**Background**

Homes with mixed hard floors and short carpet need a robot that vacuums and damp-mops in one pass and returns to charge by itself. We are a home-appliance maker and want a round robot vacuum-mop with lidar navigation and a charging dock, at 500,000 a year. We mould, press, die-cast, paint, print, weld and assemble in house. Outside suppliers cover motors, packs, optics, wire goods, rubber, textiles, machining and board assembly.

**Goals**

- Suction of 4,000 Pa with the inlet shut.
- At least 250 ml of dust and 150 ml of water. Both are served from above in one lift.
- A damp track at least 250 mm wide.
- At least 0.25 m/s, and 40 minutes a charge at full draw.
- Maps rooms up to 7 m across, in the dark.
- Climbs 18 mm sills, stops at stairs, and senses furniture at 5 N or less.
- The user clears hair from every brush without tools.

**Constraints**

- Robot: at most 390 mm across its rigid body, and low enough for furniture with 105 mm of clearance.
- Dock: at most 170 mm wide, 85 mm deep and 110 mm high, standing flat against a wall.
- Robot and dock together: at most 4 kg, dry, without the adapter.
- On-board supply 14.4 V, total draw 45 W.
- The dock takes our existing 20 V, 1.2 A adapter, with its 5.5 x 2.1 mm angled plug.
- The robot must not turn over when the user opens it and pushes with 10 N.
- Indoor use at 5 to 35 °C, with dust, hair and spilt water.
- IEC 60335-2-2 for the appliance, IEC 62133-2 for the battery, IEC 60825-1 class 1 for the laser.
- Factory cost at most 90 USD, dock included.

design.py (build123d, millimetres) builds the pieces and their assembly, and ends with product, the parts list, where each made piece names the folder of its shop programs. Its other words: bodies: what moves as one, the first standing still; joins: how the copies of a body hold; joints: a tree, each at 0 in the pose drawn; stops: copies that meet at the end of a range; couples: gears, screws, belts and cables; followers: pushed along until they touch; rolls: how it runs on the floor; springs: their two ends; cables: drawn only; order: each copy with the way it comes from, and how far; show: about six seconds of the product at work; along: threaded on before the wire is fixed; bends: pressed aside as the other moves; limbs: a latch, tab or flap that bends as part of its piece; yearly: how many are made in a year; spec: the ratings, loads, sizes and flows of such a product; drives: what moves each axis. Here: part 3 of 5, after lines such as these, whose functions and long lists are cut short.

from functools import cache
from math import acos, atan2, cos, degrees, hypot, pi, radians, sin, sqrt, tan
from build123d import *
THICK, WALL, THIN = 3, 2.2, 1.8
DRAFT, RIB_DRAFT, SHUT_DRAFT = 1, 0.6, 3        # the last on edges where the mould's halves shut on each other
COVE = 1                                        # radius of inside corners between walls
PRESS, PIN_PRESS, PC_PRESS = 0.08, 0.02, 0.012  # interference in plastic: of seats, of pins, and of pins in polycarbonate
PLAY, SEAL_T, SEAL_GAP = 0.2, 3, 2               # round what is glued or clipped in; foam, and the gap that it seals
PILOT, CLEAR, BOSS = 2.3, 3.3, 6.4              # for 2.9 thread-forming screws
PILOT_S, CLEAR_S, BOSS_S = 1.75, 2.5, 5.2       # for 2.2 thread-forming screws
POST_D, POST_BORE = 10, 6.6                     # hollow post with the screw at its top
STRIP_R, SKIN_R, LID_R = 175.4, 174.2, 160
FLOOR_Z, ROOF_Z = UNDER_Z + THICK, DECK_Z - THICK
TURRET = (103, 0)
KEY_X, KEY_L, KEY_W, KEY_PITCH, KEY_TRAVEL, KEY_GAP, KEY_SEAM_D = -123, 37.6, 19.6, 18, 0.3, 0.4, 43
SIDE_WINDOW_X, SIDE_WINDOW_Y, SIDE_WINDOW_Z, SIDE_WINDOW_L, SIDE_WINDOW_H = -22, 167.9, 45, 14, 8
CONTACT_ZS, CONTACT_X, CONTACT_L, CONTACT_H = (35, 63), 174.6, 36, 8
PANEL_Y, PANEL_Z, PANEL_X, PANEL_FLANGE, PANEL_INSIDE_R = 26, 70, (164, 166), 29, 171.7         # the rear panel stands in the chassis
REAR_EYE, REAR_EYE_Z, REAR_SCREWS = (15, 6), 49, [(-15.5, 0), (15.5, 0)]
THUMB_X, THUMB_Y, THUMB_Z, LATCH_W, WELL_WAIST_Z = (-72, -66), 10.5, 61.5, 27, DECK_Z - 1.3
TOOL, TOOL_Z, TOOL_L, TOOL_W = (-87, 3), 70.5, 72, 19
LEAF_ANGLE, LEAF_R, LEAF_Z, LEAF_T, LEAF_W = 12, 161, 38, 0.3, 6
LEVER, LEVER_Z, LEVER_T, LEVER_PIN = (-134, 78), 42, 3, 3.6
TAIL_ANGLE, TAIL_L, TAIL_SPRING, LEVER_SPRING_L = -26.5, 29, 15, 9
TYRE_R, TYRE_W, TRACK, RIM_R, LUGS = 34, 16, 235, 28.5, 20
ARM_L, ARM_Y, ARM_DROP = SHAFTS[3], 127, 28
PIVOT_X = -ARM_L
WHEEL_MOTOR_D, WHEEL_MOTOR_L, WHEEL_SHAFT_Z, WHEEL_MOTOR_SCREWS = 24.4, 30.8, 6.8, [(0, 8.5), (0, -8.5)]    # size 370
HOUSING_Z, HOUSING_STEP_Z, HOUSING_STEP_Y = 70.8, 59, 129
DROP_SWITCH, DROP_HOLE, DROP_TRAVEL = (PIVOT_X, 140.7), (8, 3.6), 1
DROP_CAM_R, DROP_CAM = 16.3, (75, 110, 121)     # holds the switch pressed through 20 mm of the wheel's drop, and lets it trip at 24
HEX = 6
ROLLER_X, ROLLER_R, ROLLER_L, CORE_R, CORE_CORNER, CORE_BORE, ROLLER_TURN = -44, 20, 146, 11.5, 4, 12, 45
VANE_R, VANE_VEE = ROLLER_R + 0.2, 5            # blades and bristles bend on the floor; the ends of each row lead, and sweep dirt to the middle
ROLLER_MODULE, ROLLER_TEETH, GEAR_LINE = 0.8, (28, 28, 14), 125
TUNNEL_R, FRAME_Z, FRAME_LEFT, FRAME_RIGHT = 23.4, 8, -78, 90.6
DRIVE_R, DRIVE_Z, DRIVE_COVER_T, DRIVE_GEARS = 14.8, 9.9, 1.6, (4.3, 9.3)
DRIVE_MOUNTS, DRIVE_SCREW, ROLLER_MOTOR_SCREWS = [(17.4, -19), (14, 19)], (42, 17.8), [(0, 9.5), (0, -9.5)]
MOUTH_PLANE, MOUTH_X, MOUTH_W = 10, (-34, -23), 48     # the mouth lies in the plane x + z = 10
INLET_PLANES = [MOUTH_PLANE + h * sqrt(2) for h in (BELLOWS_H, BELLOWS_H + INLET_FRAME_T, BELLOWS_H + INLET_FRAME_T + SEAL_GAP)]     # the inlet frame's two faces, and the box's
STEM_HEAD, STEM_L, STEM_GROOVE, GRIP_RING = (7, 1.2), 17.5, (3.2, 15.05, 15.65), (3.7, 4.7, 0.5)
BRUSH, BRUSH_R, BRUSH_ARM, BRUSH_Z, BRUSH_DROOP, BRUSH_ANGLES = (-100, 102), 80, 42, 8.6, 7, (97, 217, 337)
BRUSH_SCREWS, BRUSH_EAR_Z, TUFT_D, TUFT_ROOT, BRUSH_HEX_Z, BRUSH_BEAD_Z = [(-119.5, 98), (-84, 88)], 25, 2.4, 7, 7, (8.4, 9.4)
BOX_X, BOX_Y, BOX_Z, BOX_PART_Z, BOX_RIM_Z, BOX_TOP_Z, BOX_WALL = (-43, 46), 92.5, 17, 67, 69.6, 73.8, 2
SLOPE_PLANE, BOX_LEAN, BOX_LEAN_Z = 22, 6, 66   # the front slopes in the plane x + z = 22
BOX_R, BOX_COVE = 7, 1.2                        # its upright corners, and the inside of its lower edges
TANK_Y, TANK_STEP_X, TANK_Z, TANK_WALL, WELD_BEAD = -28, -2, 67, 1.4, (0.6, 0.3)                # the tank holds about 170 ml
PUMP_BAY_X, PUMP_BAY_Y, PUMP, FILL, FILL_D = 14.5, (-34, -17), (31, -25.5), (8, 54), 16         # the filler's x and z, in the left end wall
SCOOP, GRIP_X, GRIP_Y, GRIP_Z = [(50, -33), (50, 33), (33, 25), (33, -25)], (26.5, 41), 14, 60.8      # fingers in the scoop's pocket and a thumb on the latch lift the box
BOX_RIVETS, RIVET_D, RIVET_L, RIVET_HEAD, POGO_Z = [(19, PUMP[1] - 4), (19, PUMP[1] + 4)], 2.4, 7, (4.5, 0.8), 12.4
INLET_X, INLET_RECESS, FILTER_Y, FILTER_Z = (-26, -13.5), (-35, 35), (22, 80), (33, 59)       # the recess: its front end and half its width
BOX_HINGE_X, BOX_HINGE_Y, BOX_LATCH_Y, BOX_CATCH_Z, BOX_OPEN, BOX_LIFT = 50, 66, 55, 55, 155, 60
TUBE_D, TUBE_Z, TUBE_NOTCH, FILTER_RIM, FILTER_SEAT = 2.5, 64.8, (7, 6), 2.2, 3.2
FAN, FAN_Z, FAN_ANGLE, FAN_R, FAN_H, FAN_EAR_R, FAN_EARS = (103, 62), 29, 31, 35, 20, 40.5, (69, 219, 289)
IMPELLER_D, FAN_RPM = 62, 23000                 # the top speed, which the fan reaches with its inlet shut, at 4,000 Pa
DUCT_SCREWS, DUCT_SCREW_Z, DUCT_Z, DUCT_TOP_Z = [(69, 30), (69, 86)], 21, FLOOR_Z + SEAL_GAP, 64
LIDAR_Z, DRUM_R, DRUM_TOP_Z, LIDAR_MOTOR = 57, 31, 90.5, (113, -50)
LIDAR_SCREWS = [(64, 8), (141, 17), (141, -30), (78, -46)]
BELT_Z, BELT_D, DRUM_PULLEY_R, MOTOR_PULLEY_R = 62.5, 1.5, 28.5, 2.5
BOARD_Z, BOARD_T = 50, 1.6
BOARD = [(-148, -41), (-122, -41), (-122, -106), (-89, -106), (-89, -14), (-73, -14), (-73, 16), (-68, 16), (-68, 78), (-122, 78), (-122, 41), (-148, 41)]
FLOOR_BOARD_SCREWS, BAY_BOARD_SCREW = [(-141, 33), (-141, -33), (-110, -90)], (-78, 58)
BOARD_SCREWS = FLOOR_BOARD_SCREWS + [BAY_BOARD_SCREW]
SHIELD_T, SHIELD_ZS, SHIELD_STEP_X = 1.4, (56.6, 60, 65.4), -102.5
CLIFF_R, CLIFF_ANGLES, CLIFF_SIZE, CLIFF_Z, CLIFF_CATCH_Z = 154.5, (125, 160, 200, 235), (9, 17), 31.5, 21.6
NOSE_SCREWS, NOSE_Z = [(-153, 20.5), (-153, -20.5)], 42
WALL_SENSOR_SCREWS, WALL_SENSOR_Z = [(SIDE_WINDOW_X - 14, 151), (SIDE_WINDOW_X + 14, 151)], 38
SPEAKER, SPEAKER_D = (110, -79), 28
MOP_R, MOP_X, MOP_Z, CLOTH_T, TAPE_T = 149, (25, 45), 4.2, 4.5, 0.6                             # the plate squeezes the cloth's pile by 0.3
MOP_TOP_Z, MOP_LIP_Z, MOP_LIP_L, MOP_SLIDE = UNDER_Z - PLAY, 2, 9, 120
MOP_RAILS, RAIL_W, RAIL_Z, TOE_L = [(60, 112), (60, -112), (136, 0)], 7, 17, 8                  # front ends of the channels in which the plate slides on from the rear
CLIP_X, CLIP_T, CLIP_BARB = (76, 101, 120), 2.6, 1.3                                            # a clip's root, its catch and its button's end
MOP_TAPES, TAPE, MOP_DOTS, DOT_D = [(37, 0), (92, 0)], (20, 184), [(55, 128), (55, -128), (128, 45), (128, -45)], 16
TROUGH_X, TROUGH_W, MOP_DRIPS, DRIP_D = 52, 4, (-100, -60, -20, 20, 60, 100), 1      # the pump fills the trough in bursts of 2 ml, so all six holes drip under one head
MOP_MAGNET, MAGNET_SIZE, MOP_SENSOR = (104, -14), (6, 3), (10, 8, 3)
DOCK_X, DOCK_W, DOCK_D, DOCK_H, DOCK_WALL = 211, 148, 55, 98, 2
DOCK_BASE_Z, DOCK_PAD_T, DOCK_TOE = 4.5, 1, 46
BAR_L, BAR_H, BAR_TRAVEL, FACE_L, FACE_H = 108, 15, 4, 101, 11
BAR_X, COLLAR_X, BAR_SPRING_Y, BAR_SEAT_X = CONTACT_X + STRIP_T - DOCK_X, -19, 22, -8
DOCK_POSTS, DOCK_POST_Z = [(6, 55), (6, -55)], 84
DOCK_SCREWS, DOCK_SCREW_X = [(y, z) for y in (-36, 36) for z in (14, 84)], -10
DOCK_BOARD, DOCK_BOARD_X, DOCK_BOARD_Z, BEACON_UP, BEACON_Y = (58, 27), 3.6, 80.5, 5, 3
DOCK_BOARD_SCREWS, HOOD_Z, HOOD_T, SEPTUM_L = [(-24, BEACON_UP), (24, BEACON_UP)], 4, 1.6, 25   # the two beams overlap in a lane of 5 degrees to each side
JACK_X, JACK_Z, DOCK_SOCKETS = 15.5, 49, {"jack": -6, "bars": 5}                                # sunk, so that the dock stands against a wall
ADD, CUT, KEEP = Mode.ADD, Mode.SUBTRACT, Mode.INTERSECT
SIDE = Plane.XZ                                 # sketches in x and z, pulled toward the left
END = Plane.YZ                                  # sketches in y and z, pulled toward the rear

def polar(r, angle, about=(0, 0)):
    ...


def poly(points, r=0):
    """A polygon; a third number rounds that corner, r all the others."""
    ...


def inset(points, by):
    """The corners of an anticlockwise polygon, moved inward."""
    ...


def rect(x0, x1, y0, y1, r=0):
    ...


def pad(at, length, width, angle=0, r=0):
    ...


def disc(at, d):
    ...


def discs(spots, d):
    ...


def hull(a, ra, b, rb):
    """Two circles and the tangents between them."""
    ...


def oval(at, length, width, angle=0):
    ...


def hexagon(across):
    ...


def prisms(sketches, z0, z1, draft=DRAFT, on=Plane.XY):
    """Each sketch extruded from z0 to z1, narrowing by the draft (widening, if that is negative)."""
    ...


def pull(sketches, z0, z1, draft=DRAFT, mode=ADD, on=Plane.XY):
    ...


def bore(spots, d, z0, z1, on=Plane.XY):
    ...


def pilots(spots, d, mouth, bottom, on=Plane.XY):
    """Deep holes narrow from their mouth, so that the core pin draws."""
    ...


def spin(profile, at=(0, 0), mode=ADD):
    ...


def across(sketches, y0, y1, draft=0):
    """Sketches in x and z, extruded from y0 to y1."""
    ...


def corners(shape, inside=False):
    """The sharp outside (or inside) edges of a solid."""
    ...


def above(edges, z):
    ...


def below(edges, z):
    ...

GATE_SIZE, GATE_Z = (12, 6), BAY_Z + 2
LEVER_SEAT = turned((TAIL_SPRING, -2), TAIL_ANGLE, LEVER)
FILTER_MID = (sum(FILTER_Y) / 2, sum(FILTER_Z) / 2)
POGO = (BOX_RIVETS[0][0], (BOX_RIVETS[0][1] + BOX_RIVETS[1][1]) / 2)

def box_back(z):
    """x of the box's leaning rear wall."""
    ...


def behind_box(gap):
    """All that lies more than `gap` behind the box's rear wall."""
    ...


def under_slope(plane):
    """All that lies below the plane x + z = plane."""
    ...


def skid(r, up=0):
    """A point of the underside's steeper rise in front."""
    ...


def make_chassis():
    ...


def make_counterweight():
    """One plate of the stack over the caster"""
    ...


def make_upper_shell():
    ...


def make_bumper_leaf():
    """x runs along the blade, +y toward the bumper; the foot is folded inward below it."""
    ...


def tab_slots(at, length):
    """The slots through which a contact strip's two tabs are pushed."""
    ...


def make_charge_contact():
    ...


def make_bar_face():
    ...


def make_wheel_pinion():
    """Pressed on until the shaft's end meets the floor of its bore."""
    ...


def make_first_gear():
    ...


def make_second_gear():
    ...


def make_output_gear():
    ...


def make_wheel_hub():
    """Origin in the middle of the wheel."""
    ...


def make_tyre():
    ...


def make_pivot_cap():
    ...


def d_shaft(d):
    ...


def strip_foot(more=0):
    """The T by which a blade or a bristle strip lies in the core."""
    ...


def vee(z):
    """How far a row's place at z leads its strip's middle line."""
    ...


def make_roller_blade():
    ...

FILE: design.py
# ================================================================ dust and water box
def box_outline(less=0):
    return rect(BOX_X[0] + less, BOX_X[1] - less, less - BOX_Y, BOX_Y - less, BOX_R - less)


def box_body(less=0):
    """Slopes in front and leans behind, below the rim."""
    x, y, r = BOX_X[0] + less, BOX_Y - less, BOX_R - less
    with BuildPart() as body:
        pull(poly([(x, -y, r), (60, -y), (60, y), (x, y, r)]), BOX_PART_Z, BOX_Z + less)
        add(behind_box(-less), mode=CUT)
        fillet(above(below(corners(body.part), BOX_PART_Z), BOX_Z + less), r)
        add(under_slope(SLOPE_PLANE + less * sqrt(2)), mode=CUT)
        fillet(below(corners(body.part), BOX_PART_Z), BOX_COVE + BOX_WALL - less)
    return body.part


def box_inlet():
    return prisms(rect(*INLET_X, -MOUTH_W / 2, MOUTH_W / 2, 2), 38, 60, 0)


def inlet_recess(wall=0):
    """The slope is set back over the inlet frame."""
    with BuildPart() as recess:
        pull(rect(INLET_RECESS[0] - wall, 30, -INLET_RECESS[1] - wall, INLET_RECESS[1] + wall), BOX_Z, BOX_RIM_Z, RIB_DRAFT)
        add(under_slope(INLET_PLANES[2] + wall * sqrt(2)), mode=KEEP)
        fillet(above(corners(recess.part), BOX_Z), COVE + wall)
    return recess.part


def fill_hole(end=-BOX_Y - 1):
    return across(disc(FILL, FILL_D), BOX_WALL + 1.5 - BOX_Y, end)


def tank_corners(less):
    """The tank's outline: `less` inside the box's outside, and along the middle of its own walls."""
    x0, x1, y, (bay0, bay1) = BOX_X[0] + less, BOX_X[1] - less, less - BOX_Y, PUMP_BAY_Y
    return [(x0, y, BOX_R - less), (x1, y, BOX_R - less), (x1, bay0), (PUMP_BAY_X, bay0), (PUMP_BAY_X, bay1), (TANK_STEP_X, bay1), (TANK_STEP_X, TANK_Y), (x0, TANK_Y)]


def filter_window(less=0):
    return rect(FILTER_Y[0] + less, FILTER_Y[1] - less, FILTER_Z[0] + less, FILTER_Z[1] - less, 3 - less)


def hinge_holes(d, y0, y1):
    return [across(disc((BOX_HINGE_X, BOX_PART_Z), d), s * y0, s * y1)[0] for s in (1, -1)]


@cache
def box_rooms():
    """The tank, the pump's dry bay and the dust chamber, up to the tank lid."""
    path, t = tank_corners(-2)[2:], TANK_WALL / 2
    walls = [*zip(path, path[1:]), (path[2], (path[0][0], PUMP_BAY_Y[1]))]
    seat = prisms(rect(30, 50, FILTER_Y[0] - 3, FILTER_Y[1] + 3), FILTER_Z[1] + 3, BOX_Z, -DRAFT)[0] & behind_box(-FILTER_SEAT)[0]
    with BuildPart() as rooms:
        add(box_body(BOX_WALL))
        add([inlet_recess(BOX_WALL), seat], mode=CUT)
        fillet(below(corners(rooms.part), BOX_PART_Z), COVE)
        pull([rect(min(a[0], b[0]) - t, max(a[0], b[0]) + t, min(a[1], b[1]) - t, max(a[1], b[1]) + t) for a, b in walls], BOX_PART_Z, BOX_Z, -RIB_DRAFT, CUT)
        fillet(below(corners(rooms.part), BOX_PART_Z), t)
    return rooms.part


def make_box():
    with BuildPart() as lugs:
        for z in (BOX_PART_Z - 2.4, BOX_PART_Z + 2.4):
            pull([rect(BOX_X[1] - 1, 54, s * BOX_HINGE_Y, s * (BOX_HINGE_Y + 4)) for s in (1, -1)], BOX_PART_Z, z)
        add(across(oval((BOX_HINGE_X - 4, BOX_PART_Z), 12.8, 4.8), -80, 80), mode=KEEP)
    with BuildPart() as part:
        add(box_body())
        add(inlet_recess(), mode=CUT)
        pull(box_outline(), BOX_PART_Z, BOX_RIM_Z)
        add(lugs.part)
        # catches for the cover's two latches
        pull([rect(BOX_X[0] - 1.4, SLOPE_PLANE - BOX_CATCH_Z + 2, y - 1.6, y + 1.6) for y in (BOX_LATCH_Y, -BOX_LATCH_Y)], BOX_PART_Z, BOX_CATCH_Z)
        ramp = poly([(BOX_X[0] - 1.4, BOX_PART_Z), (BOX_X[0] + 0.5, BOX_PART_Z), (BOX_X[0] + 0.5, BOX_RIM_Z - 0.2)])
        add([p for y in (BOX_LATCH_Y, -BOX_LATCH_Y) for p in across(ramp, y - 1.6, y + 1.6)])
        # ribs that locate the foot of the hairpin latch
        rib = poly([(x, SLOPE_PLANE - x + z) for x, z in ((-42, 0.5), (-37, 0.5), (-37, -1.6), (-42, -1.6))])
        add([p for s in (1, -1) for p in across(rib, s * (LATCH_W / 2 + 0.05), s * (LATCH_W / 2 + 1.3))])
        add(box_rooms(), mode=CUT)
        pull(box_outline(1.2), TANK_Z, BOX_RIM_Z, -DRAFT, CUT)
        pull(pad((PUMP[0], PUMP_BAY_Y[0]), TUBE_NOTCH[0], 4), TANK_Z - TUBE_NOTCH[1], TANK_Z, -DRAFT, CUT)      # takes the pickup tube's grommet
        bore([PUMP], 4 + PLAY, BOX_Z, BOX_Z + BOX_WALL)                          # the outlet and the contacts are sealed in
        bore(BOX_RIVETS, RIVET_D + PLAY, BOX_Z, BOX_Z + BOX_WALL)
        add(box_inlet() + fill_hole() + hinge_holes(2 - PC_PRESS, BOX_HINGE_Y - 1, BOX_HINGE_Y + 5), mode=CUT)
        pull(filter_window(), 38, 50, 0, CUT, END)
    return part.part


def make_tank_lid():
    """Shuts the tank and the pump's bay off from the dust. The bead under it directs the ultrasonic weld, and is drawn unmelted"""
    (wide, high), t, seam = WELD_BEAD, TANK_WALL / 2, tank_corners(1.65)
    (x0, y, r), (x1, *_), step, bay, low = *tank_corners(1.3)[:2], TANK_STEP_X - t, PUMP_BAY_Y[1], TANK_Z + high
    with BuildPart() as bead:
        pull(poly(inset(seam, -wide / 2)), low, TANK_Z, 25)
        pull(poly(inset(seam, wide / 2)), low, TANK_Z, -25, CUT)
        pull(rect(PUMP_BAY_X, x1 - 0.05, bay - wide / 2, bay + wide / 2), low, TANK_Z, 25)
        pull(pad((PUMP[0], PUMP_BAY_Y[0]), TUBE_NOTCH[0] + 0.8, 2), low, TANK_Z, 0, CUT)      # the grommet seals this stretch
    with BuildPart() as part:
        pull(poly([(x0, y, r), (x1, y, r), (x1, bay + t), (step, bay + t), (step, TANK_Y + t), (x0, TANK_Y + t)]), low, low + 1.6, 0)
        add(bead.part)
    return part.part


def make_fill_plug():
    r = FILL_D / 2
    with BuildPart() as part:
        pull([disc((0, 0), FILL_D + 5), hull((0, 0), 6, (-15, 0), 3)], 0, 1.4, 0)
        spin([(r - 1.6, 0), (r + 0.2, 0), (r + 0.2, -3), (r - 0.6, -4.5), (r - 1.6, -4.5)])
        # A duckbill lets air in as the water goes, and no water out; the slit in its tip is left out
        spin([(0, 0), (2.4, 0), (1.2, -4.5), (0, -4.5)])
        spin([(0, 1.4), (1.9, 1.4), (0.55, -3.8), (0, -3.8)], mode=CUT)
    return part.part


def make_tube_grommet():
    """Straddles the tank's wall in its notch, where wall and lid squeeze it by 0.4 all round. Origin on the tube."""
    half, low, top = TUBE_NOTCH[0] / 2, TANK_Z - TUBE_NOTCH[1] - TUBE_Z, TANK_Z - TUBE_Z
    with BuildPart() as part:
        pull(rect(-half - 0.4, half + 0.4, low - 0.4, top + WELD_BEAD[1] + 0.4), 0, -1.6, 0)
        for z in (0, -2.6):
            pull(rect(-half - 1.2, half + 1.2, low - 1.2, top), z, z + 1, 0)
        bore([(0, 0)], TUBE_D - 0.2, -3, 1)
    return part.part


def cover_notches():
    return prisms([rect(BOX_X[1] - 1, BOX_X[1] + 3, s * (BOX_HINGE_Y - 0.4), s * (BOX_HINGE_Y + 4.3)) for s in (1, -1)], BOX_PART_Z, BOX_PART_Z + 2.8, 0)


def latch_windows():
    return prisms([rect(y - 2.1, y + 2.1, BOX_CATCH_Z - 0.15, BOX_RIM_Z) for y in (BOX_LATCH_Y, -BOX_LATCH_Y)], BOX_X[0] + 0.5, BOX_X[0] - 4, 0, END)


def make_box_cover():
    x, (grip0, grip1) = BOX_X[0], GRIP_X
    ears = [rect(BOX_X[1] + 1, BOX_HINGE_X + 4.5, s * (BOX_HINGE_Y + 4.3), s * (BOX_HINGE_Y + 7.3)) for s in (1, -1)]
    tabs = [rect(x - 2.15, x - 0.35, y - 5, y + 5) for y in (BOX_LATCH_Y, -BOX_LATCH_Y)]
    with BuildPart() as part:
        pull(box_outline(-1.7), BOX_PART_Z, BOX_TOP_Z)
        fillet(part.edges().group_by(Axis.Z)[-1], 1)
        pull(ears + tabs, BOX_PART_Z, BOX_TOP_Z - 1.2)
        add([p for s in (1, -1) for p in across(disc((BOX_HINGE_X, BOX_PART_Z), 4.8), s * (BOX_HINGE_Y + 4.5), s * (BOX_HINGE_Y + 7.1))])
        pull(box_outline(-0.35), BOX_PART_Z, BOX_TOP_Z - WALL, RIB_DRAFT, CUT)
        fillet(part.edges(Select.LAST).group_by(Axis.Z)[-1], 0.5 * COVE)
        pull(tabs, BOX_PART_Z, BOX_CATCH_Z - 3, RIB_DRAFT)
        pull(rect(grip0 - THIN, grip1 + THIN, -GRIP_Y - THIN, GRIP_Y + THIN, 4 + THIN), BOX_TOP_Z - WALL, GRIP_Z - THIN)
        pull(rect(grip0, grip1, -GRIP_Y, GRIP_Y, 4), BOX_TOP_Z, GRIP_Z, mode=CUT)
        fillet(part.edges(Select.LAST).group_by(Axis.Z)[0], COVE)
        pull(rect(-8, 24, -48, 48, 4), BOX_TOP_Z - 0.4, BOX_TOP_Z, 0, CUT)
        pull(poly(SCOOP), BOX_TOP_Z - 1, BOX_TOP_Z, 0, CUT)
        add(cover_notches() + latch_windows() + hinge_holes(2.2, BOX_HINGE_Y + 3, BOX_HINGE_Y + 9), mode=CUT)
    return part.part


def make_cover_gasket():
    with BuildPart() as part:
        pull(box_outline(-0.1), 0, SEAL_T, 0)
        pull(box_outline(3), 0, SEAL_T, 0, CUT)
    return part.part


def make_box_latch():
    """A hairpin spring: its foot is welded to the slope, and its barb catches under the deck. The thumb that presses it is one half of the grip."""
    section = poly([(-42.5, 64.5), (-36.5, 58.5), (-41, 54, 2), (-52.2, 54, 3.4), (-52.2, 63), (-53.6, 66), (-53.6, 66.85), (-52.2, 66.85), (-52.2, 72), (-54.8, 72), (-54.8, 73.3), (-50.8, 73.3),
                    (-50.8, 55.4, 2), (-41.6, 55.4), (-38.5, 58.5), (-43.5, 63.5)])
    with BuildPart() as part:
        for s in (1, -1):
            add(across(section, 0, s * LATCH_W / 2, 0.55))
    return part.part


def make_inlet_flap():
    with BuildPart() as part:
        pull(pad((0, 0), 29, MOUTH_W + 4, r=2), 0, 1, 0)
    return part.part


def seal_outline(less):
    return filter_window(less).moved(Pos(-FILTER_MID[0], -FILTER_MID[1]))


def make_filter_seal():
    """A thin lip round the filter's spigot. It leads into the box's window, which bends it in by 0.3; about 7 N pull the filter out."""
    root, land = 0.9, 2.2
    with BuildPart() as part:
        pull(seal_outline(0.6), 0, land, -degrees(atan2(0.9, land)))
        pull(seal_outline(-0.3), land, SEAL_T, 0)
        pull(seal_outline(0.4), SEAL_T, root, 18, CUT)
        pull(seal_outline(FILTER_RIM - 0.8), root, SEAL_T)
        pull(seal_outline(FILTER_RIM), 0, SEAL_T, 0, CUT)
    return part.part


def make_box_rivet():
    (head, high), r = RIVET_HEAD, RIVET_D / 2
    with BuildPart() as part:
        spin([(0, -high), (head / 2, -high, 0.3), (head / 2, 0), (r, 0), (r, RIVET_L - 0.2), (r - 0.2, RIVET_L), (0, RIVET_L)])
    return part.part


# ================================================================ air path
def duct_throat(less):
    return hull((62, 58), 21 - less, FAN, 24 - less)

def duct_body(less):
    with BuildPart() as body:
        pull(rect(38, 64 - less, FILTER_Y[0] - 6 + less, FILTER_Y[1] + 6 - less, 4 - less), DUCT_Z, DUCT_TOP_Z - less)
        pull(duct_throat(less), DUCT_Z, FAN_Z - SEAL_GAP - less)
        add(behind_box(SEAL_GAP + less), mode=KEEP)
        if less:
            fillet(above(corners(body.part), DUCT_Z), COVE)
        else:
            fillet(corners(body.part, inside=True).filter_by(Axis.Y, tolerance=1), COVE)
    return body.part


def make_fan_duct():
    with BuildPart() as part:
        add(duct_body(0))
        pull(discs(DUCT_SCREWS, BOSS_S + 3.8), DUCT_Z, DUCT_SCREW_Z + THIN)
        pull([pad((x - 3, (y + 58) / 2), 2, abs(y - 58)) for x, y in DUCT_SCREWS], DUCT_Z, DUCT_SCREW_Z)
        add(duct_body(WALL), mode=CUT)
        pull(discs(DUCT_SCREWS, BOSS_S + 0.6), DUCT_Z, DUCT_SCREW_Z, mode=CUT)
        bore(DUCT_SCREWS, CLEAR_S, DUCT_SCREW_Z, DUCT_SCREW_Z + THIN)
        bore([FAN], 34, 22, FAN_Z)
        pull(filter_window(), 40, 52, 0, CUT, END)
    return part.part


def duct_foot(less):
    front, y0, y1 = box_back(DUCT_Z) + SEAL_GAP + less, FILTER_Y[0] - 6 + less, FILTER_Y[1] + 6 - less
    return (poly([(front, y0), (64 - less, y0, 4.5 - less), (64 - less, y1, 4.5 - less), (front, y1)]) + (duct_throat(less) & rect(58, 200, 0, 200))).faces()[0]


def make_floor_seal():
    with BuildPart() as part:
        pull(duct_foot(-0.8), 0, SEAL_T, 0)
        pull(duct_foot(WALL + 1), 0, SEAL_T, 0, CUT)
    return part.part


def make_duct_seal():
    length, high = FILTER_Y[1] - FILTER_Y[0], FILTER_Z[1] - FILTER_Z[0]
    with BuildPart() as part:
        pull(pad((0, 0), length + 9, high + 9, r=4), 0, SEAL_T, 0)
        pull(pad((0, 0), length + 1, high + 1, r=2), 0, SEAL_T, 0, CUT)
    return part.part


def make_fan_seal():
    with BuildPart() as part:
        spin([(17.5, 0), (23, 0), (23, SEAL_T), (17.5, SEAL_T)])
    return part.part


def make_exhaust_foam():
    with BuildPart() as part:
        pull(pad((0, 0), 42, 22, r=1), 0, 10, 0)
    return part.part


# ================================================================ boards
def make_main_board():
    with BuildPart() as part:
        pull(poly(BOARD, 1), 0, BOARD_T, 0)
        bore(BOARD_SCREWS, 2.7, 0, BOARD_T)
    return part.part


def make_board_shield():
    z0, low, high = SHIELD_ZS
    whole = inset(BOARD, -1.5)
    raised = [(SHIELD_STEP_X, whole[3][1]), *whole[3:9], (SHIELD_STEP_X, whole[8][1])]
    with BuildPart() as part:
        pull(poly(whole, 2.4), z0, low)
        pull(poly(raised, 2.4), z0, high)
        pull(poly(inset(whole, SHIELD_T), 1.2), z0, low - SHIELD_T, mode=CUT)
        pull(poly(inset(raised, SHIELD_T), 1.2), z0, high - SHIELD_T, mode=CUT)
        for spots, top in ((FLOOR_BOARD_SCREWS, low), ([BAY_BOARD_SCREW], high)):
            pull(discs(spots, 7.6), BOARD_Z + BOARD_T, top - 0.5, -DRAFT)
            pull(discs(spots, 5.2), BOARD_Z + BOARD_T + SHIELD_T, top + 1, -DRAFT, CUT)
        bore(BOARD_SCREWS, CLEAR_S, BOARD_Z, z0)
        pull(disc((KEY_X - 1, 0), 37), low, low + 1.5, 0)
        bore([(KEY_X - 1, 0)], 34, z0, low + 1.5)
    return part.part


def make_dock_board():
    with BuildPart() as part:
        pull(pad((0, 0), *DOCK_BOARD, r=1), 0, BOARD_T, 0)
        bore(DOCK_BOARD_SCREWS, 2.7, 0, BOARD_T)
    return part.part


def make_beacon_hood():
    """Stands on the dock board. Its wall between the two beacons parts their beams into left, middle and right"""
    top, (left, right) = HOOD_Z + HOOD_T, DOCK_BOARD_SCREWS
    septum = rect(-0.8, 0.8, BEACON_UP - 8, BEACON_UP + 4)
    with BuildPart() as part:
        pull([hull(left, 3.2, right, 3.2), rect(-12, 12, BEACON_UP - 8.6, BEACON_UP + 4.6, 1)], HOOD_Z, top, 0)
        pull(discs(DOCK_BOARD_SCREWS, BOSS_S), HOOD_Z, 0)
        pull([rect(s * 0.8, s * 9, BEACON_UP - 6, BEACON_UP + 3) for s in (1, -1)], HOOD_Z, top, 0, CUT)
        pull(septum, HOOD_Z, PLAY, RIB_DRAFT)
        pull(septum, top, SEPTUM_L, RIB_DRAFT)
        pilots(DOCK_BOARD_SCREWS, CLEAR_S + 0.1, top, 0)
    return part.part


# ================================================================ mop
def mop_outline(less=0, ahead=0, r=MOP_R):
    notches = [rect(0, MOP_X[1] + less - ahead, s * (96 - less), s * 200) for s in (1, -1)]
    return (disc((0, 0), 2 * (r - less)) - rect(-200, MOP_X[0] + less - ahead, -200, 200) - notches).faces()[0]


def toe_windows():
    """Under the toes; the mould forms the toes and the tongues' front ends through them."""
    return prisms([rect(x - TOE_L - 0.2, x - 0.1, y - RAIL_W / 2 + 0.3, y + RAIL_W / 2 - 0.3) for x, y in MOP_RAILS], FLOOR_Z + 1.6, 0, -SHUT_DRAFT)


def clip_slots():
    return prisms([rect(CLIP_X[0], CLIP_X[2], s * (MOP_RAILS[0][1] - 4.5), s * (MOP_RAILS[0][1] + 6)) for s in (1, -1)], MOP_TOP_Z, MOP_Z, -SHUT_DRAFT)


def mop_clip(side):
    """A spring arm behind a tongue. Its barb catches in the chassis, and its end stands out under the rim as a button."""
    (root, catch, end), y = CLIP_X, MOP_RAILS[0][1]
    outer, top = y + RAIL_W / 2 - 0.3, RAIL_Z - 0.4
    with BuildPart() as part:
        for z in (top, MOP_Z + THICK):
            pull(rect(root - 1, end, side * (outer - CLIP_T), side * outer), MOP_TOP_Z, z, RIB_DRAFT)
        pull(poly([(catch - 8, side * (outer - 0.5)), (catch - 8, side * outer), (catch - 1, side * (y + RAIL_W / 2 + CLIP_BARB)), (catch, side * (y + RAIL_W / 2 + CLIP_BARB)), (catch, side * (outer - 0.5))]), MOP_TOP_Z, top - 0.8, RIB_DRAFT)
        pull([pad((x, side * outer), 1.4, 1.2) for x in (end - 2, end - 5.5, end - 9)], MOP_TOP_Z, MOP_Z + THICK + 0.6, 0)
    return part.part


def make_mop_plate():
    """Slides on from the rear. A sloping lip ahead of each front edge takes sills and tile edges before the cloth does."""
    floor, top, half, recess = MOP_Z + THICK, MOP_TOP_Z, RAIL_W / 2 - 0.3, CLOTH_T + 2 * TAPE_T
    ramp = lambda x: poly([(x - MOP_LIP_L, top - 1.8), (x - MOP_LIP_L, MOP_LIP_Z), (x - 1.8, MOP_LIP_Z)])
    trough = lambda more: [oval((TROUGH_X, 0), 2 * MOP_DRIPS[-1] + 6 + more, TROUGH_W + more, 90), hull(PUMP, (TROUGH_W + 1.6 + more) / 2, (TROUGH_X, PUMP[1]), (TROUGH_W + more) / 2 - 0.2)]
    with BuildPart() as part:
        pull(mop_outline(0, MOP_LIP_L), top, MOP_LIP_Z)
        add(across(ramp(MOP_X[0]), -100, 100) + across(ramp(MOP_X[1]), 96, 160) + across(ramp(MOP_X[1]), -96, -160), mode=CUT)
        pull(mop_outline(-0.3, r=160), 0, MOP_Z, 0, CUT)
        pull(mop_outline(1.6, 6.4), top, floor, mode=CUT)
        pull(trough(3.2) + [disc(MOP_MAGNET, MAGNET_SIZE[0] + 3.2)], top, floor, -DRAFT)
        pull([rect(TROUGH_X, 132, y - 0.8, y + 0.8) for y in (-54, -27, 27, 54)] + [pad((x, 0), 1.6, 190) for x in (84, 112)], floor, top)
        pull(trough(0), top, floor, mode=CUT)
        bore([(TROUGH_X, y) for y in MOP_DRIPS], DRIP_D, MOP_Z, floor)
        bore([MOP_MAGNET], MAGNET_SIZE[0] + PLAY / 2, top - MAGNET_SIZE[1] - PLAY, top)
        pull([pad(at, TAPE[0] + 1, TAPE[1] + 1, r=2) for at in MOP_TAPES] + discs(MOP_DOTS, DOT_D + 1), MOP_Z, recess, 0, CUT)
        # tongues and toes in the chassis's channels, and the two clips
        add(clip_slots(), mode=CUT)
        for (x, y), window in zip(MOP_RAILS, toe_windows()):
            end = CLIP_X[0] if y else x + 10
            tongue = rect(x - 0.4, end, y - half, y + half)
            pull(tongue, top, floor, 0)
            pull(tongue, top, RAIL_Z - 0.4, RIB_DRAFT)
            add(window, mode=CUT)
            add(across(poly([(x + 1, FLOOR_Z + PLAY), (x - TOE_L + 2, FLOOR_Z + PLAY), (x - TOE_L, FLOOR_Z + 1.4), (x - TOE_L, RAIL_Z - 0.4), (x + 1, RAIL_Z - 0.4)]), y - half + 0.2, y + half - 0.2))
            pull(rect(x + 2, end - 2, y - half + 1.8, y + half - 1.8), MOP_Z, RAIL_Z - 2.4, mode=CUT)
        add([mop_clip(1), mop_clip(-1)])
    return part.part


def make_mop_cloth():
    with BuildPart() as part:
        pull(mop_outline(), 0, CLOTH_T, 0)                                      # its edge is overlocked after cutting; the stitches are left out
    return part.part


# ================================================================ dock: origin on the floor under its middle
DOCK_TUBE_Z = DOCK_H - 2


def dock_outline(less=0):
    return oval((0, 0), DOCK_W - 2 * less, DOCK_D - 2 * less, 90)


def dock_half(way, less=0):
    """The front (way -1) or the back half of the column."""
    with BuildPart() as half:
        pull(dock_outline(less), 0, DOCK_H, 0)
        pull(rect(-80, 80, DOCK_BASE_Z, DOCK_TUBE_Z), 0, way * 30, 0.55, KEEP, END)
    return half.part


def bar_openings():
    return prisms([oval((0, z), BAR_L + 0.7, BAR_H + 0.7) for z in CONTACT_ZS], COLLAR_X, -30, RIB_DRAFT, END)


def make_dock_front():
    inside = 1 - DOCK_D / 2
    with BuildPart() as part:
        add(dock_half(-1))
        add(dock_half(-1, DOCK_WALL), mode=CUT)
        pull([oval((0, z), BAR_L + 3.6, BAR_H + 3.6) for z in CONTACT_ZS], COLLAR_X, inside + 0.8, -RIB_DRAFT, on=END)
        pull(discs(DOCK_SCREWS, BOSS), DOCK_SCREW_X - 2, inside, -RIB_DRAFT, on=END)
        fillet(corners(part.part, inside=True), 0.8 * COVE)
        pilots(DOCK_SCREWS, PILOT, DOCK_SCREW_X - 2, inside + 1, END)
        add(bar_openings(), mode=CUT)
        pull([oval((0, z), BAR_L + 1.9, BAR_H + 1.9) for z in CONTACT_ZS], COLLAR_X, COLLAR_X - 0.8, 45, CUT, END)      # clears the root of the bar's flange
    return part.part


def plug_channel(more=0):
    """Takes the adapter's angled plug, and leads its cord out at the side."""
    channel = prisms(rect(-9 - more, 90, JACK_Z - 7 - more, JACK_Z + 7 + more, 3 + more), JACK_X - more, DOCK_D, -DRAFT, END)[0]
    return channel.fillet(COVE + more, channel.edges().group_by(Axis.X)[0])


def make_dock_back():
    inside, pegs = DOCK_D / 2 - 1, [(s * BAR_SPRING_Y, z) for z in CONTACT_ZS for s in (1, -1)]
    bosses = [(y, DOCK_BOARD_Z + z) for y, z in DOCK_BOARD_SCREWS]
    with BuildPart() as part:
        add(dock_half(1))
        add(dock_half(1, DOCK_WALL) - plug_channel(DOCK_WALL), mode=CUT)
        fillet(corners(part.part, inside=True), 0.8 * COVE)
        add(plug_channel(), mode=CUT)
        pull(discs(DOCK_SCREWS, POST_D - 0.4), DOCK_SCREW_X - 2, inside, -RIB_DRAFT, on=END)
        pull(discs(pegs, 3.6), COLLAR_X + 1 + BAR_TRAVEL, inside, -0.55, on=END)
        pull([pad(at, 8, 1.1) for at in pegs], BAR_SEAT_X, inside, -0.55, on=END)
        pull(discs(bosses, BOSS_S - 0.6), DOCK_BOARD_X, inside, -RIB_DRAFT, on=END)
        pull(discs(DOCK_SCREWS, POST_BORE - 0.4), DOCK_SCREW_X, DOCK_D, -RIB_DRAFT, CUT, END)
        bore(DOCK_SCREWS, CLEAR, DOCK_SCREW_X - 2, DOCK_SCREW_X, END)
        pilots(bosses, PILOT_S, DOCK_BOARD_X, DOCK_BOARD_X + 12, END)
        bore([(0, JACK_Z)], 8.2, JACK_X - DOCK_WALL, JACK_X, END)               # 5.5 x 2.1 barrel jack
    return part.part


def dock_lip(z0, z1):
    pull(dock_outline(DOCK_WALL + 0.15), z0, z1, 0)
    pull(dock_outline(DOCK_WALL + 1.55), z0, z1, 0, CUT)


def make_dock_top():
    with BuildPart() as part:
        pull(dock_outline(-0.3), DOCK_TUBE_Z, DOCK_H, 0)
        fillet(part.edges().group_by(Axis.Z)[-1], 0.8)
        dock_lip(DOCK_TUBE_Z, DOCK_TUBE_Z - 2.5)
        pull(discs(DOCK_POSTS, BOSS), DOCK_POST_Z + 2, DOCK_TUBE_Z, -RIB_DRAFT)
        pilots(DOCK_POSTS, PILOT, DOCK_POST_Z + 2, DOCK_TUBE_Z - 0.4)
        pull(oval((0, 0), 7, 1.6, 90), DOCK_TUBE_Z, DOCK_H, 0, CUT)
    return part.part


def dock_foot(less=0):
    y, back = DOCK_W / 2 + 1 - less, DOCK_D / 2 + 1 - less
    return poly([(less - DOCK_TOE, -y, 26 - less), (back, -y, 28 - less), (back, y, 28 - less), (less - DOCK_TOE, y, 26 - less)])


def make_dock_base():
    with BuildPart() as part:
        pull(dock_foot(), DOCK_PAD_T, DOCK_BASE_Z, 2)
        fillet(part.edges().group_by(Axis.Z)[-1], 1.2)
        dock_lip(DOCK_BASE_Z, DOCK_BASE_Z + 2.5)
        pull(discs(DOCK_POSTS, POST_D), DOCK_POST_Z + 2, DOCK_BASE_Z, -RIB_DRAFT)
        pull(discs(DOCK_POSTS, POST_BORE), DOCK_POST_Z, 0, -RIB_DRAFT, CUT)
        bore(DOCK_POSTS, CLEAR, DOCK_POST_Z, DOCK_POST_Z + 2)
    return part.part


def make_dock_pad():
    with BuildPart() as part:
        pull(dock_foot(3), 0, DOCK_PAD_T, 0)
        bore(DOCK_POSTS, 9, 0, DOCK_PAD_T)
    return part.part


def make_dock_bar():
    """Its face is z = 0, and it reaches back along -z."""
    back, pegs = BAR_X - COLLAR_X, [(s * BAR_SPRING_Y, 0) for s in (1, -1)]
    with BuildPart() as part:
        pull(oval((0, 0), BAR_L + 0.3, BAR_H + 0.3), back, 0, RIB_DRAFT)
        fillet(part.edges().group_by(Axis.Z)[-1], 0.8)
        pull(oval((0, 0), BAR_L + 4, BAR_H + 4), back, back - 1.6, 0)
        pull(oval((0, 0), BAR_L - 2.3, BAR_H - 2.7), back - 1.6, -2, RIB_DRAFT, CUT)
        fillet(corners(part.part, inside=True), 0.8 * COVE)
        pull(discs(pegs, 3.8), -2, back - 1, RIB_DRAFT)
        pull(tab_slots((0, 0), FACE_L), -2, 0, 0, CUT)
    return part.part


# ================================================================ bought parts, modelled simply
def rod(d, z0, z1, at=(0, 0)):
    pull(disc(at, d), z0, z1, 0)


@cache
def make_screw(d, length, machine=False):
    """Pan head with a cross recess: thread-forming, or ISO 7045."""
    head, high = {2.2: (4.2, 1.83), 2.9: (5.5, 2.41), 2.5: (5, 2.1), 3: (5.6, 2.4)}[d]
    tip = [(d / 2 - 0.33, -length), (d / 2, 0.33 - length)] if machine else [(d / 10, -length), (d / 2, 0.8 * d - length)]
    with BuildPart() as part:
        spin([(0, -length), *tip, (d / 2, 0), (head / 2, 0), (head / 2, 0.5 * high), (0.31 * head, high), (0, high)])
        pull([pad((0, 0), 0.5 * head, 0.12 * head, a) for a in (0, 90)], 0.55 * high, high, 0, CUT)
    return part.part


@cache
def make_dowel(d, length):
    with BuildPart() as part:
        spin([(0, 0), (0.4 * d, 0), (d / 2, d / 10), (d / 2, length - d / 10), (0.4 * d, length), (0, length)])
    return part.part


@cache
def make_tube(inner, outer, length):
    """A bearing's inner ring, or a coil spring at its fitted length."""
    with BuildPart() as part:
        rod(outer, 0, length)
        bore([(0, 0)], inner, 0, length)
    return part.part


@cache
def make_outer_ring(shields, inner, outer, width=5):
    with BuildPart() as part:
        spin([(inner / 2, 0), (outer / 2, 0), (outer / 2, width), (inner / 2, width), (inner / 2, width - 0.3), (shields / 2, width - 0.3), (shields / 2, 0.3), (inner / 2, 0.3)])
    return part.part


def make_spring(size, length):
    return make_tube(size[0] - 2 * size[1], size[0], length)


def make_grip_ring():
    """Split: it closes into its groove under a pull of about 15 N, and the caster comes out."""
    inner, outer, t = GRIP_RING
    with BuildPart() as part:
        spin([(r / 2, z, 0.2) for r, z in ((inner, 0), (outer, 0), (outer, t), (inner, t))])
        pull(rect(0, outer, -0.9, 0.9), 0, t, 0, CUT)
    return part.part


def make_wheel_motor():
    with BuildPart() as part:
        rod(WHEEL_MOTOR_D, -WHEEL_MOTOR_L, 0)
        rod(6.4, 0, 1.7)
        rod(WHEEL_MOTOR_D - 1, -WHEEL_MOTOR_L - 1.2, -WHEEL_MOTOR_L)            # Hall board
        pull(pad((0, 9.6), 8, 3.4), -WHEEL_MOTOR_L - 1.2, -WHEEL_MOTOR_L - 3.6, 0)    # its socket
        bore([(0, 0)], 2.1, -40, 2)
        bore(WHEEL_MOTOR_SCREWS, 3, -4, 0)
    return part.part


def make_wheel_rotor():
    with BuildPart() as part:
        rod(2, -WHEEL_MOTOR_L - 3, WHEEL_SHAFT_Z)
        rod(14, -WHEEL_MOTOR_L - 3.8, -WHEEL_MOTOR_L - 1.6)                     # encoder magnet
    return part.part


def make_roller_gearhead():
    with BuildPart() as part:
        rod(27.6, -17, 0)
        rod(10, 0, 2)
        bore([(0, 0)], 4.1, -12, 2)
        bore(ROLLER_MOTOR_SCREWS, 3, -4, 0)
    return part.part


def make_roller_motor():
    with BuildPart() as part:
        spin([(0, -57.5), (5, -57.5), (5, -55), (13.8, -55, 1.5), (13.8, -17), (0, -17)])
        pull([pad((0, s * 10), 2.8, 0.8) for s in (1, -1)], -55, -59, 0)
    return part.part


def make_roller_shaft():
    with BuildPart() as part:
        rod(4, -11.9, DRIVE_GEARS[0] - 0.3)
        pull(d_shaft(4), DRIVE_GEARS[0] - 0.3, DRIVE_GEARS[1], 0)
    return part.part


BRUSH_CASE_Z, BRUSH_MOTOR_Z = 18.2, (28, 47)


def make_brush_gearcase():
    ears = [(x - BRUSH[0], y - BRUSH[1]) for x, y in BRUSH_SCREWS]
    with BuildPart() as part:
        spin([(0, BRUSH_CASE_Z), (9, BRUSH_CASE_Z), (15.5, BRUSH_EAR_Z - 1.5), (15.5, BRUSH_MOTOR_Z[0]), (0, BRUSH_MOTOR_Z[0])])
        pull([hull((0, 0), 10, at, 3) for at in ears], BRUSH_EAR_Z, BRUSH_EAR_Z + 2, 0)
        bore(ears, CLEAR_S, BRUSH_EAR_Z, BRUSH_EAR_Z + 2)
        bore([(0, 0)], 8.1, BRUSH_CASE_Z, 25)
    return part.part


def make_brush_motor():
    low, high = BRUSH_MOTOR_Z
    with BuildPart() as part:
        spin([(0, low), (15.5, low), (15.5, high, 1), (4, high), (4, high + 1.5), (0, high + 1.5)])
        pull([pad((0, s * 9), 2.6, 0.8) for s in (1, -1)], high, high + 2.5, 0)
    return part.part


def make_brush_shaft():
    low, high = BRUSH_BEAD_Z
    with BuildPart() as part:
        rod(8, 13, 24.9)
        rod(HEX - 0.6, BRUSH_HEX_Z + 0.1, 13)
        pull(hexagon(HEX), 13, high + 0.05, 0)
        pull(hexagon(HEX), low - 0.05, BRUSH_HEX_Z + 0.1, 12)
    return part.part


def make_tuft():
    """A bundle of nylon bristles that fans out, drawn as the floor bends it; z runs along its arm."""
    with BuildPart() as part:
        with BuildSketch(Plane.XY.offset(BRUSH_ARM)):
            Ellipse(1.6, 1.2)
        with BuildSketch(Plane.XY.offset(BRUSH_R)):
            with Locations((0, 1.1 - BRUSH_Z + BRUSH_R * sin(radians(BRUSH_DROOP)))):
                Ellipse(7, 1)
        loft()
        rod(TUFT_D, BRUSH_ARM - TUFT_ROOT, BRUSH_ARM)
    return part.part


def make_bristle_strip():
    with BuildPart() as part:
        pull(poly(strip_foot()[2:6]), -ROLLER_L / 2, ROLLER_L / 2, 0)
        for z in range(-66, 67, 6):
            pull(pad((vee(z), z), 1.4, 3), CORE_R - 1.5, sqrt(VANE_R ** 2 - (abs(vee(z)) + 1.2) ** 2), -2, on=END)
    return part.part


def make_fan():
    """Volute, outlet along +x, and the motor's plate with its driver on top."""
    ears = [polar(FAN_EAR_R, a) for a in FAN_EARS]
    with BuildPart() as part:
        pull([disc((0, 0), 2 * FAN_R), rect(0, FAN_R + 3, -19, 19)], 0, FAN_H, 0)
        pull([hull((0, 0), 8, at, 4) for at in ears], 0, 2, 0)
        rod(30, FAN_H, FAN_H + 3)
        pull(poly([polar(21, a) for a in (30, 150, 270)], 4), FAN_H + 3, FAN_H + 4, 0)
        pull(pad((0, -11), 11, 4), FAN_H + 4, FAN_H + 8, 0)
        pull([disc((0, 0), 2 * FAN_R - 3.6), rect(0, FAN_R + 4, -17.2, 17.2)], THIN, FAN_H - THIN, 0, CUT)
        bore([(0, 0)], 30, 0, 2)
        bore([(0, 0)], 3.1, FAN_H - 2, FAN_H + 3)
        bore(ears, CLEAR, 0, 2)
    return part.part


def make_impeller():
    with BuildPart() as part:
        spin([(15, 2.6), (IMPELLER_D / 2, 2.6), (IMPELLER_D / 2, 3.6), (15, 3.6)])
        rod(IMPELLER_D, 10, 11.2)
        pull([pad(polar(23, a), 20, 0.9, a + 48) for a in range(0, 360, 40)], 3.6, 10, 0)
        rod(24, 11.2, FAN_H - 2.2)
        rod(3, 11.2, FAN_H + 2.9)
    return part.part


LIDAR_END = (LIDAR_MOTOR[0] - TURRET[0], LIDAR_MOTOR[1] - TURRET[1])
LIDAR_MOTOR_SCREWS = [(11, 0), (-11, 0)]


def make_lidar_base():
    ears = [(x - TURRET[0], y - TURRET[1]) for x, y in LIDAR_SCREWS]
    with BuildPart() as part:
        pull(hull((0, 0), DRUM_R + 3.5, LIDAR_END, 17), LIDAR_Z, LIDAR_Z + 8.5, 0)
        pull([hull((x * 0.7, y * 0.7), 6, (x, y), 4) for x, y in ears], LIDAR_Z, LIDAR_Z + 2, 0)
        pull(hull((0, 0), DRUM_R + 1.8, LIDAR_END, 15.3), LIDAR_Z + 2, LIDAR_Z + 9, 0, CUT)
        rod(25, LIDAR_Z + 2, LIDAR_Z + 14)                                      # carries the drum's bearing
        pull(pad((-6, -22), 10, 4), LIDAR_Z, LIDAR_Z - 4, 0)
        bore(ears, CLEAR, LIDAR_Z, LIDAR_Z + 2)
        bore([LIDAR_END], 6.3, LIDAR_Z, LIDAR_Z + 2)
        bore([(LIDAR_END[0] + x, LIDAR_END[1] + y) for x, y in LIDAR_MOTOR_SCREWS], 2.7, LIDAR_Z, LIDAR_Z + 2)
    return part.part


def pulley(r):
    """The rim of a pulley for the round belt, from below."""
    return [(r + 0.6, BELT_Z - 2), (r + 0.6, BELT_Z - 1.1), (r, BELT_Z - 0.8), (r, BELT_Z + 0.8), (r + 0.6, BELT_Z + 1.1), (r + 0.6, BELT_Z + 2)]


def make_lidar_drum():
    with BuildPart() as part:
        spin([(12.55, BELT_Z - 2), *pulley(DRUM_PULLEY_R), (DRUM_R, BELT_Z + 2), (DRUM_R, DRUM_TOP_Z, 1.2), (0, DRUM_TOP_Z), (0, LIDAR_Z + 14.05), (12.55, LIDAR_Z + 14.05)])
        pull(pad((18, 0), 14, 24, r=2), DRUM_TOP_Z - 6, DRUM_TOP_Z, 0, CUT)
        bore([polar(26, a) for a in (50, 180, 310)], 4.4, DRUM_TOP_Z - 5, DRUM_TOP_Z)
        spin([(5, DRUM_TOP_Z), (9, DRUM_TOP_Z), (9, DRUM_TOP_Z - 2), (5, DRUM_TOP_Z - 2)], mode=CUT)
        bore([(-10, 82), (10, 82)], 7, 24, 32, END)                             # laser and lens
    return part.part


def make_lidar_motor():
    with BuildPart() as part:
        spin([(0, -17.5), (16, -17.5, 1), (16, 0), (3.1, 0), (3.1, 1.9), (0, 1.9)])
        bore([(0, 0)], 2.1, -15, 2)
        bore(LIDAR_MOTOR_SCREWS, 2.5, -4, 0)
    return part.part


def make_lidar_pulley():
    with BuildPart() as part:
        rod(2, LIDAR_Z - 14.9, BELT_Z)
        spin([(0, BELT_Z - 2), *pulley(MOTOR_PULLEY_R), (0, BELT_Z + 2)])
    return part.part


def make_lidar_belt():
    path = hull((0, 0), DRUM_PULLEY_R + BELT_D / 2, LIDAR_END, MOTOR_PULLEY_R + BELT_D / 2).outer_wire()
    with BuildPart() as part:
        with BuildSketch(Plane(origin=path @ 0, z_dir=path % 0)):
            Circle(BELT_D / 2)
        sweep(path=path)
    return part.part


def make_battery():
    with BuildPart() as part:
        pull(pad((0, 0), 37, 19, r=8), -67.5, 67.5, 0, on=SIDE)
    return part.part


def make_cliff_sensor():
    """Its flange lies on the sleeve, and a snap arm on each side catches in a notch of the floor."""
    low, top, y, catch = skid(CLIFF_R + CLIFF_SIZE[0] / 2, 1.2)[1], CLIFF_Z - 0.5, CLIFF_SIZE[1] / 2 - PLAY, CLIFF_CATCH_Z - 0.05
    arm = [(y - 1, top), (y, top), (y - 0.1, catch), (y + 0.6, catch), (y + 0.6, catch - 0.3), (y - 0.2, catch - 1.7), (y - 1, catch - 1.7)]
    with BuildPart() as part:
        pull(pad((0, 0), CLIFF_SIZE[0] - PLAY, CLIFF_SIZE[1] - PLAY), top, low, RIB_DRAFT)
        pull([rect(-2.6, 2.6, s * (y - 2), s * (y + 1)) for s in (1, -1)], top, low, 0, CUT)
        pull([poly([(s * u, z) for u, z in arm]) for s in (1, -1)], -2, 2, 0, on=END)
        pull(pad((-0.5, 0), CLIFF_SIZE[0], CLIFF_SIZE[1] + 2), top, CLIFF_Z + 1.2, 0)
        pull(pad((-0.5, 0), 4, 7), CLIFF_Z, CLIFF_Z + 3, 0)
        pull(pad((0, 0), CLIFF_SIZE[0] - 1, 1.2), low, low - 1.2, 0)            # divider between emitter and receiver
    return part.part


def sensor_block(size, ears, high):
    with BuildPart() as part:
        pull(rect(*size, 1), 0, high, 0)
        pull(hull(ears[0], 3, ears[1], 3), 0, 1.6, 0)
        bore(ears, CLEAR_S, 0, 2)
    return part.part


def make_nose_sensor():
    return sensor_block((-163, -151, -16, 16), NOSE_SCREWS, 13)


def make_wall_sensor():
    return sensor_block((SIDE_WINDOW_X - 9, SIDE_WINDOW_X + 9, 149, 160), WALL_SENSOR_SCREWS, 12)


def make_rear_sensor():
    """Two infrared receivers behind one dark lens; z points to the rear."""
    with BuildPart() as part:
        pull([hull(REAR_SCREWS[0], 3, REAR_SCREWS[1], 3), pad((0, 0), 20, 10, r=1)], -BOARD_T, 0, 0)
        pull(oval((0, 0), REAR_EYE[0] - PLAY, REAR_EYE[1] - PLAY), 0, SKIN_R - 0.8 - PANEL_X[0], 0)
        bore(REAR_SCREWS, CLEAR_S, -BOARD_T, 0)
    return part.part


def make_mop_sensor():
    with BuildPart() as part:
        pull(pad((0, 0), *MOP_SENSOR[:2]), 0, MOP_SENSOR[2], 0)
    return part.part


def make_magnet():
    d, high = MAGNET_SIZE
    with BuildPart() as part:
        rod(d, 0, high)
        chamfer(part.edges().filter_by(GeomType.CIRCLE), 0.2)
    return part.part


def make_light_gate():
    with BuildPart() as part:
        pull(pad((0, 0), *GATE_SIZE), 0, 9, 0)
        pull(pad((0, 0), 3.4, 8), 3, 9, 0, CUT)
    return part.part


def make_drop_switch():
    """Snaps into its hole in a 2 mm panel."""
    wing, (length, width) = [(3, -5.6), (3.6, -5.6), (4.45, -2.05), (3.9, -2.05), (3, -5.1)], DROP_HOLE
    with BuildPart() as part:
        pull(pad((0, 0), length + 2, width + 1), 0, 0.8, 0)
        pull(pad((0, 0), length - PLAY, width - PLAY), -1.2, 0, 0)
        pull(pad((0, 0), 6.1, width - PLAY), -5.6, -1.2, 0)
        add(across([poly([(s * x, z) for x, z in wing]) for s in (1, -1)], -1.5, 1.5))
        bore([(0, 0)], 2.1, -5.6, -1)
    return part.part


def make_drop_plunger():
    """Pressed in by the gear cover's cam until the wheel hangs nearly right down."""
    tip = TYRE_R + DROP_CAM_R - 0.04 - HOUSING_STEP_Z
    with BuildPart() as part:
        spin([(0, tip), (1, tip, 0.9), (1, -1.6), (0, -1.6)])
    return part.part


def make_tact_switch():
    with BuildPart() as part:
        pull(pad((0, 0), 6, 6), 0, 3.5, 0)
        bore([(0, 0)], 3.6, 1, 3.5)
    return part.part


def make_tact_plunger():
    with BuildPart() as part:
        rod(3.5, 1 + KEY_TRAVEL, 5)
    return part.part


def make_speaker():
    with BuildPart() as part:
        spin([(0, 0), (SPEAKER_D / 2, 0), (SPEAKER_D / 2, 6), (12, 6), (5, 3.5), (0, 4.5)])
    return part.part


def make_spring_pins():
    with BuildPart() as part:
        pull(pad((0, 0), 6, 14), 0, 3, 0)
        pull(discs([(0, y - POGO[1]) for _, y in BOX_RIVETS], 1.6), 3, BOX_Z - RIVET_HEAD[1] - POGO_Z, 0)
    return part.part


def make_pump():
    with BuildPart() as part:
        pull(pad((0, 0), 14, 13, r=2), 0, 16, 0)
        rod(12, 16, 31)
        spin([(0, 31), (0.9, 31), (0.9, 34), (1.05, 34), (0.75, 36), (0, 36)])      # barb for tube 1.5 inside
        rod(4, -8, 0)
        bore([(0, 0)], 1, -8, 36)
    return part.part


def make_pump_plug():
    """On the pump's leads; it is pushed on to the box's two contacts."""
    with BuildPart() as part:
        pull(pad((0, 0), 5, 13, r=1), 0, 9, 0)
        bore([(0, y - POGO[1]) for _, y in BOX_RIVETS], RIVET_D - PRESS, 0, RIVET_L - BOX_WALL + 0.5)
    return part.part


def make_filter():
    """A pleated cassette behind a mesh, with a spigot that carries its seal into the box's window."""
    (y0, y1), (z0, z1) = FILTER_Y, FILTER_Z
    with BuildPart() as body:
        pull(rect(y0 - 3, y1 + 3, z0 - 3, z1 + 3, 2), 20, 50, 0, on=END)
        add(behind_box(-FILTER_SEAT - 9), mode=KEEP)
        add(behind_box(-FILTER_SEAT), mode=CUT)
    with BuildPart() as part:
        pull(seal_outline(FILTER_RIM), 0.1, FILTER_SEAT + 1, 0, on=Plane(BOX_FACE))
        add(body.part)
        pull(pad((box_back(z1) - FILTER_SEAT - 7, FILTER_MID[0]), 1.6, 16), z1 + 2, z1 + 9, 0)      # pull tab
        pull([rect(y, y + 2, z0 + 3.4, z1 - 3.4) for y in range(y0 + 4, y1 - 5, 3)], 20, 50, 0, CUT, END)
    return part.part


def make_tool_blade():
    with BuildPart() as part:
        pull(poly([(-3.4, 0), (3.4, 0), (3.4, 0.4), (-2, 0.4)]), -3.9, 3.9, 0, on=SIDE)
    return part.part


@cache
def make_tape():
    with BuildPart() as part:
        pull(pad((0, 0), *TAPE, r=2), 0, TAPE_T, 0)
    return part.part


@cache
def make_dot():
    with BuildPart() as part:
        rod(DOT_D, 0, TAPE_T)
    return part.part


def make_jack():
    with BuildPart() as part:
        spin([(0, -13), (3.25, -13), (3.25, -8), (4, -8), (4, 0), (5, 0), (5, 2), (2.85, 2), (2.85, -7), (1, -7), (1, 0), (0, 0)])
    return part.part


def make_jack_nut():
    with BuildPart() as part:
        pull(hexagon(13), 0, 4, 0)
        bore([(0, 0)], 8, 0, 4)
    return part.part


# ================================================================ placing
def on_side(x, y, z, outward=-1):
    """A frame with z along the product's y: toward the left (-1) or the right (1)."""
    return Plane(origin=(x, y, z), x_dir=(1, 0, 0), z_dir=(0, outward, 0)).location


def on_end(x, y, z, way=1):
    """A frame with z along the product's x, and x along its y."""
    return Plane(origin=(x, y, z), x_dir=(0, 1, 0), z_dir=(way, 0, 0)).location


def on_slope(x, plane):
    return Plane(origin=(x, 0, plane - x), x_dir=(1, 0, -1), z_dir=(1, 0, 1)).location


def driven(spots, z, frame=Location()):
    """Screws driven down the frame's z; the heads bear at z."""
    return [frame * Pos(*at, z) for at in spots]


def from_below(spots, z, frame=Location()):
    return [frame * Pos(*at, z) * Rot(180, 0, 0) for at in spots]


def leaf_place(side):
    x, y = polar(LEAF_R, 180 - LEAF_ANGLE)
    u, v = polar(1, 90 - LEAF_ANGLE)
    return Plane(origin=(x, side * y, LEAF_Z), x_dir=(u, side * v, 0), z_dir=(0, 0, side)).location


def lever_spring_ends(side):
    return [(x, side * y, LEVER_Z + LEVER_T / 2) for x, y in (LEVER_SEAT, polar(LEVER_SPRING_L, TAIL_ANGLE - 90, LEVER_SEAT))]


def along(a, b):
    return Plane(origin=a, z_dir=Vector(b) - Vector(a)).location


SIDES = (-1, 1)                                 # left first
ARMS = [on_side(PIVOT_X, s * ARM_Y, TYRE_R, s) for s in SIDES]

DRIVE = on_side(ROLLER_X, FRAME_LEFT, ROLLER_R) * Rot(0, 0, GEAR_LINE)
ROLLER = on_side(ROLLER_X, 0, ROLLER_R) * Rot(0, 0, ROLLER_TURN)
DOCK = Pos(DOCK_X, 0, 0)
BARS = [on_end(DOCK_X + BAR_X, 0, z, -1) for z in CONTACT_ZS]
DOCK_BOARD_AT = on_end(DOCK_X + DOCK_BOARD_X, 0, DOCK_BOARD_Z, -1) * Rot(0, 0, 180)
REAR_SENSOR_AT = on_end(PANEL_X[0], 0, REAR_EYE_Z)
TOOL_AT = Pos(*TOOL, TOOL_Z)
FAN_AT = Location((*FAN, FAN_Z), FAN_ANGLE)
DUCT_FACE, BOX_FACE = (Plane(origin=(box_back(z) + gap, FILTER_MID[0], z), x_dir=(0, 1, 0), z_dir=(-1, 0, tan(radians(BOX_LEAN)))).location
                       for gap, z in ((SEAL_GAP, FILTER_MID[1]), (0, FILTER_MID[1] - 0.3)))      # the seal leans with the wall, and its lip lies in the window's middle
FLAP_AT, FLAP_FOLD = on_slope(sum(INLET_X) / 2 - 1.8, INLET_PLANES[2] + BOX_WALL * sqrt(2)), -6.5      # glued above its fold
KEY_SWITCHES = [(KEY_X + s * KEY_PITCH / 2, 0, BOARD_Z + BOARD_T) for s in SIDES]
BAR_SPRING_X = (DOCK_X + BAR_X + 2, DOCK_X + BAR_SEAT_X)

if __name__ == "__main__":
    small, long_small, large = make_screw(2.2, 6.5), make_screw(2.2, 9.5), make_screw(2.9, 9.5)
    m3 = make_screw(3, 5, True)
    pinion, first, second, output = make_wheel_pinion(), make_first_gear(), make_second_gear(), make_output_gear()
    motor, rotor, hub, tyre = make_wheel_motor(), make_wheel_rotor(), make_wheel_hub(), make_tyre()
    leaf, contact, face, bar, cap = make_bumper_leaf(), make_charge_contact(), make_bar_face(), make_dock_bar(), make_pivot_cap()
    blade, bristles, tuft, rivet = make_roller_blade(), make_bristle_strip(), make_tuft(), make_box_rivet()
    weight = make_counterweight()
    cliff, gate, drop, tact = make_cliff_sensor(), make_light_gate(), make_drop_switch(), make_tact_switch()
    assembly = Compound(children=[
        Location() * make_chassis(),  # Chassis-1
        Location() * make_upper_shell(),  # Upper shell-1
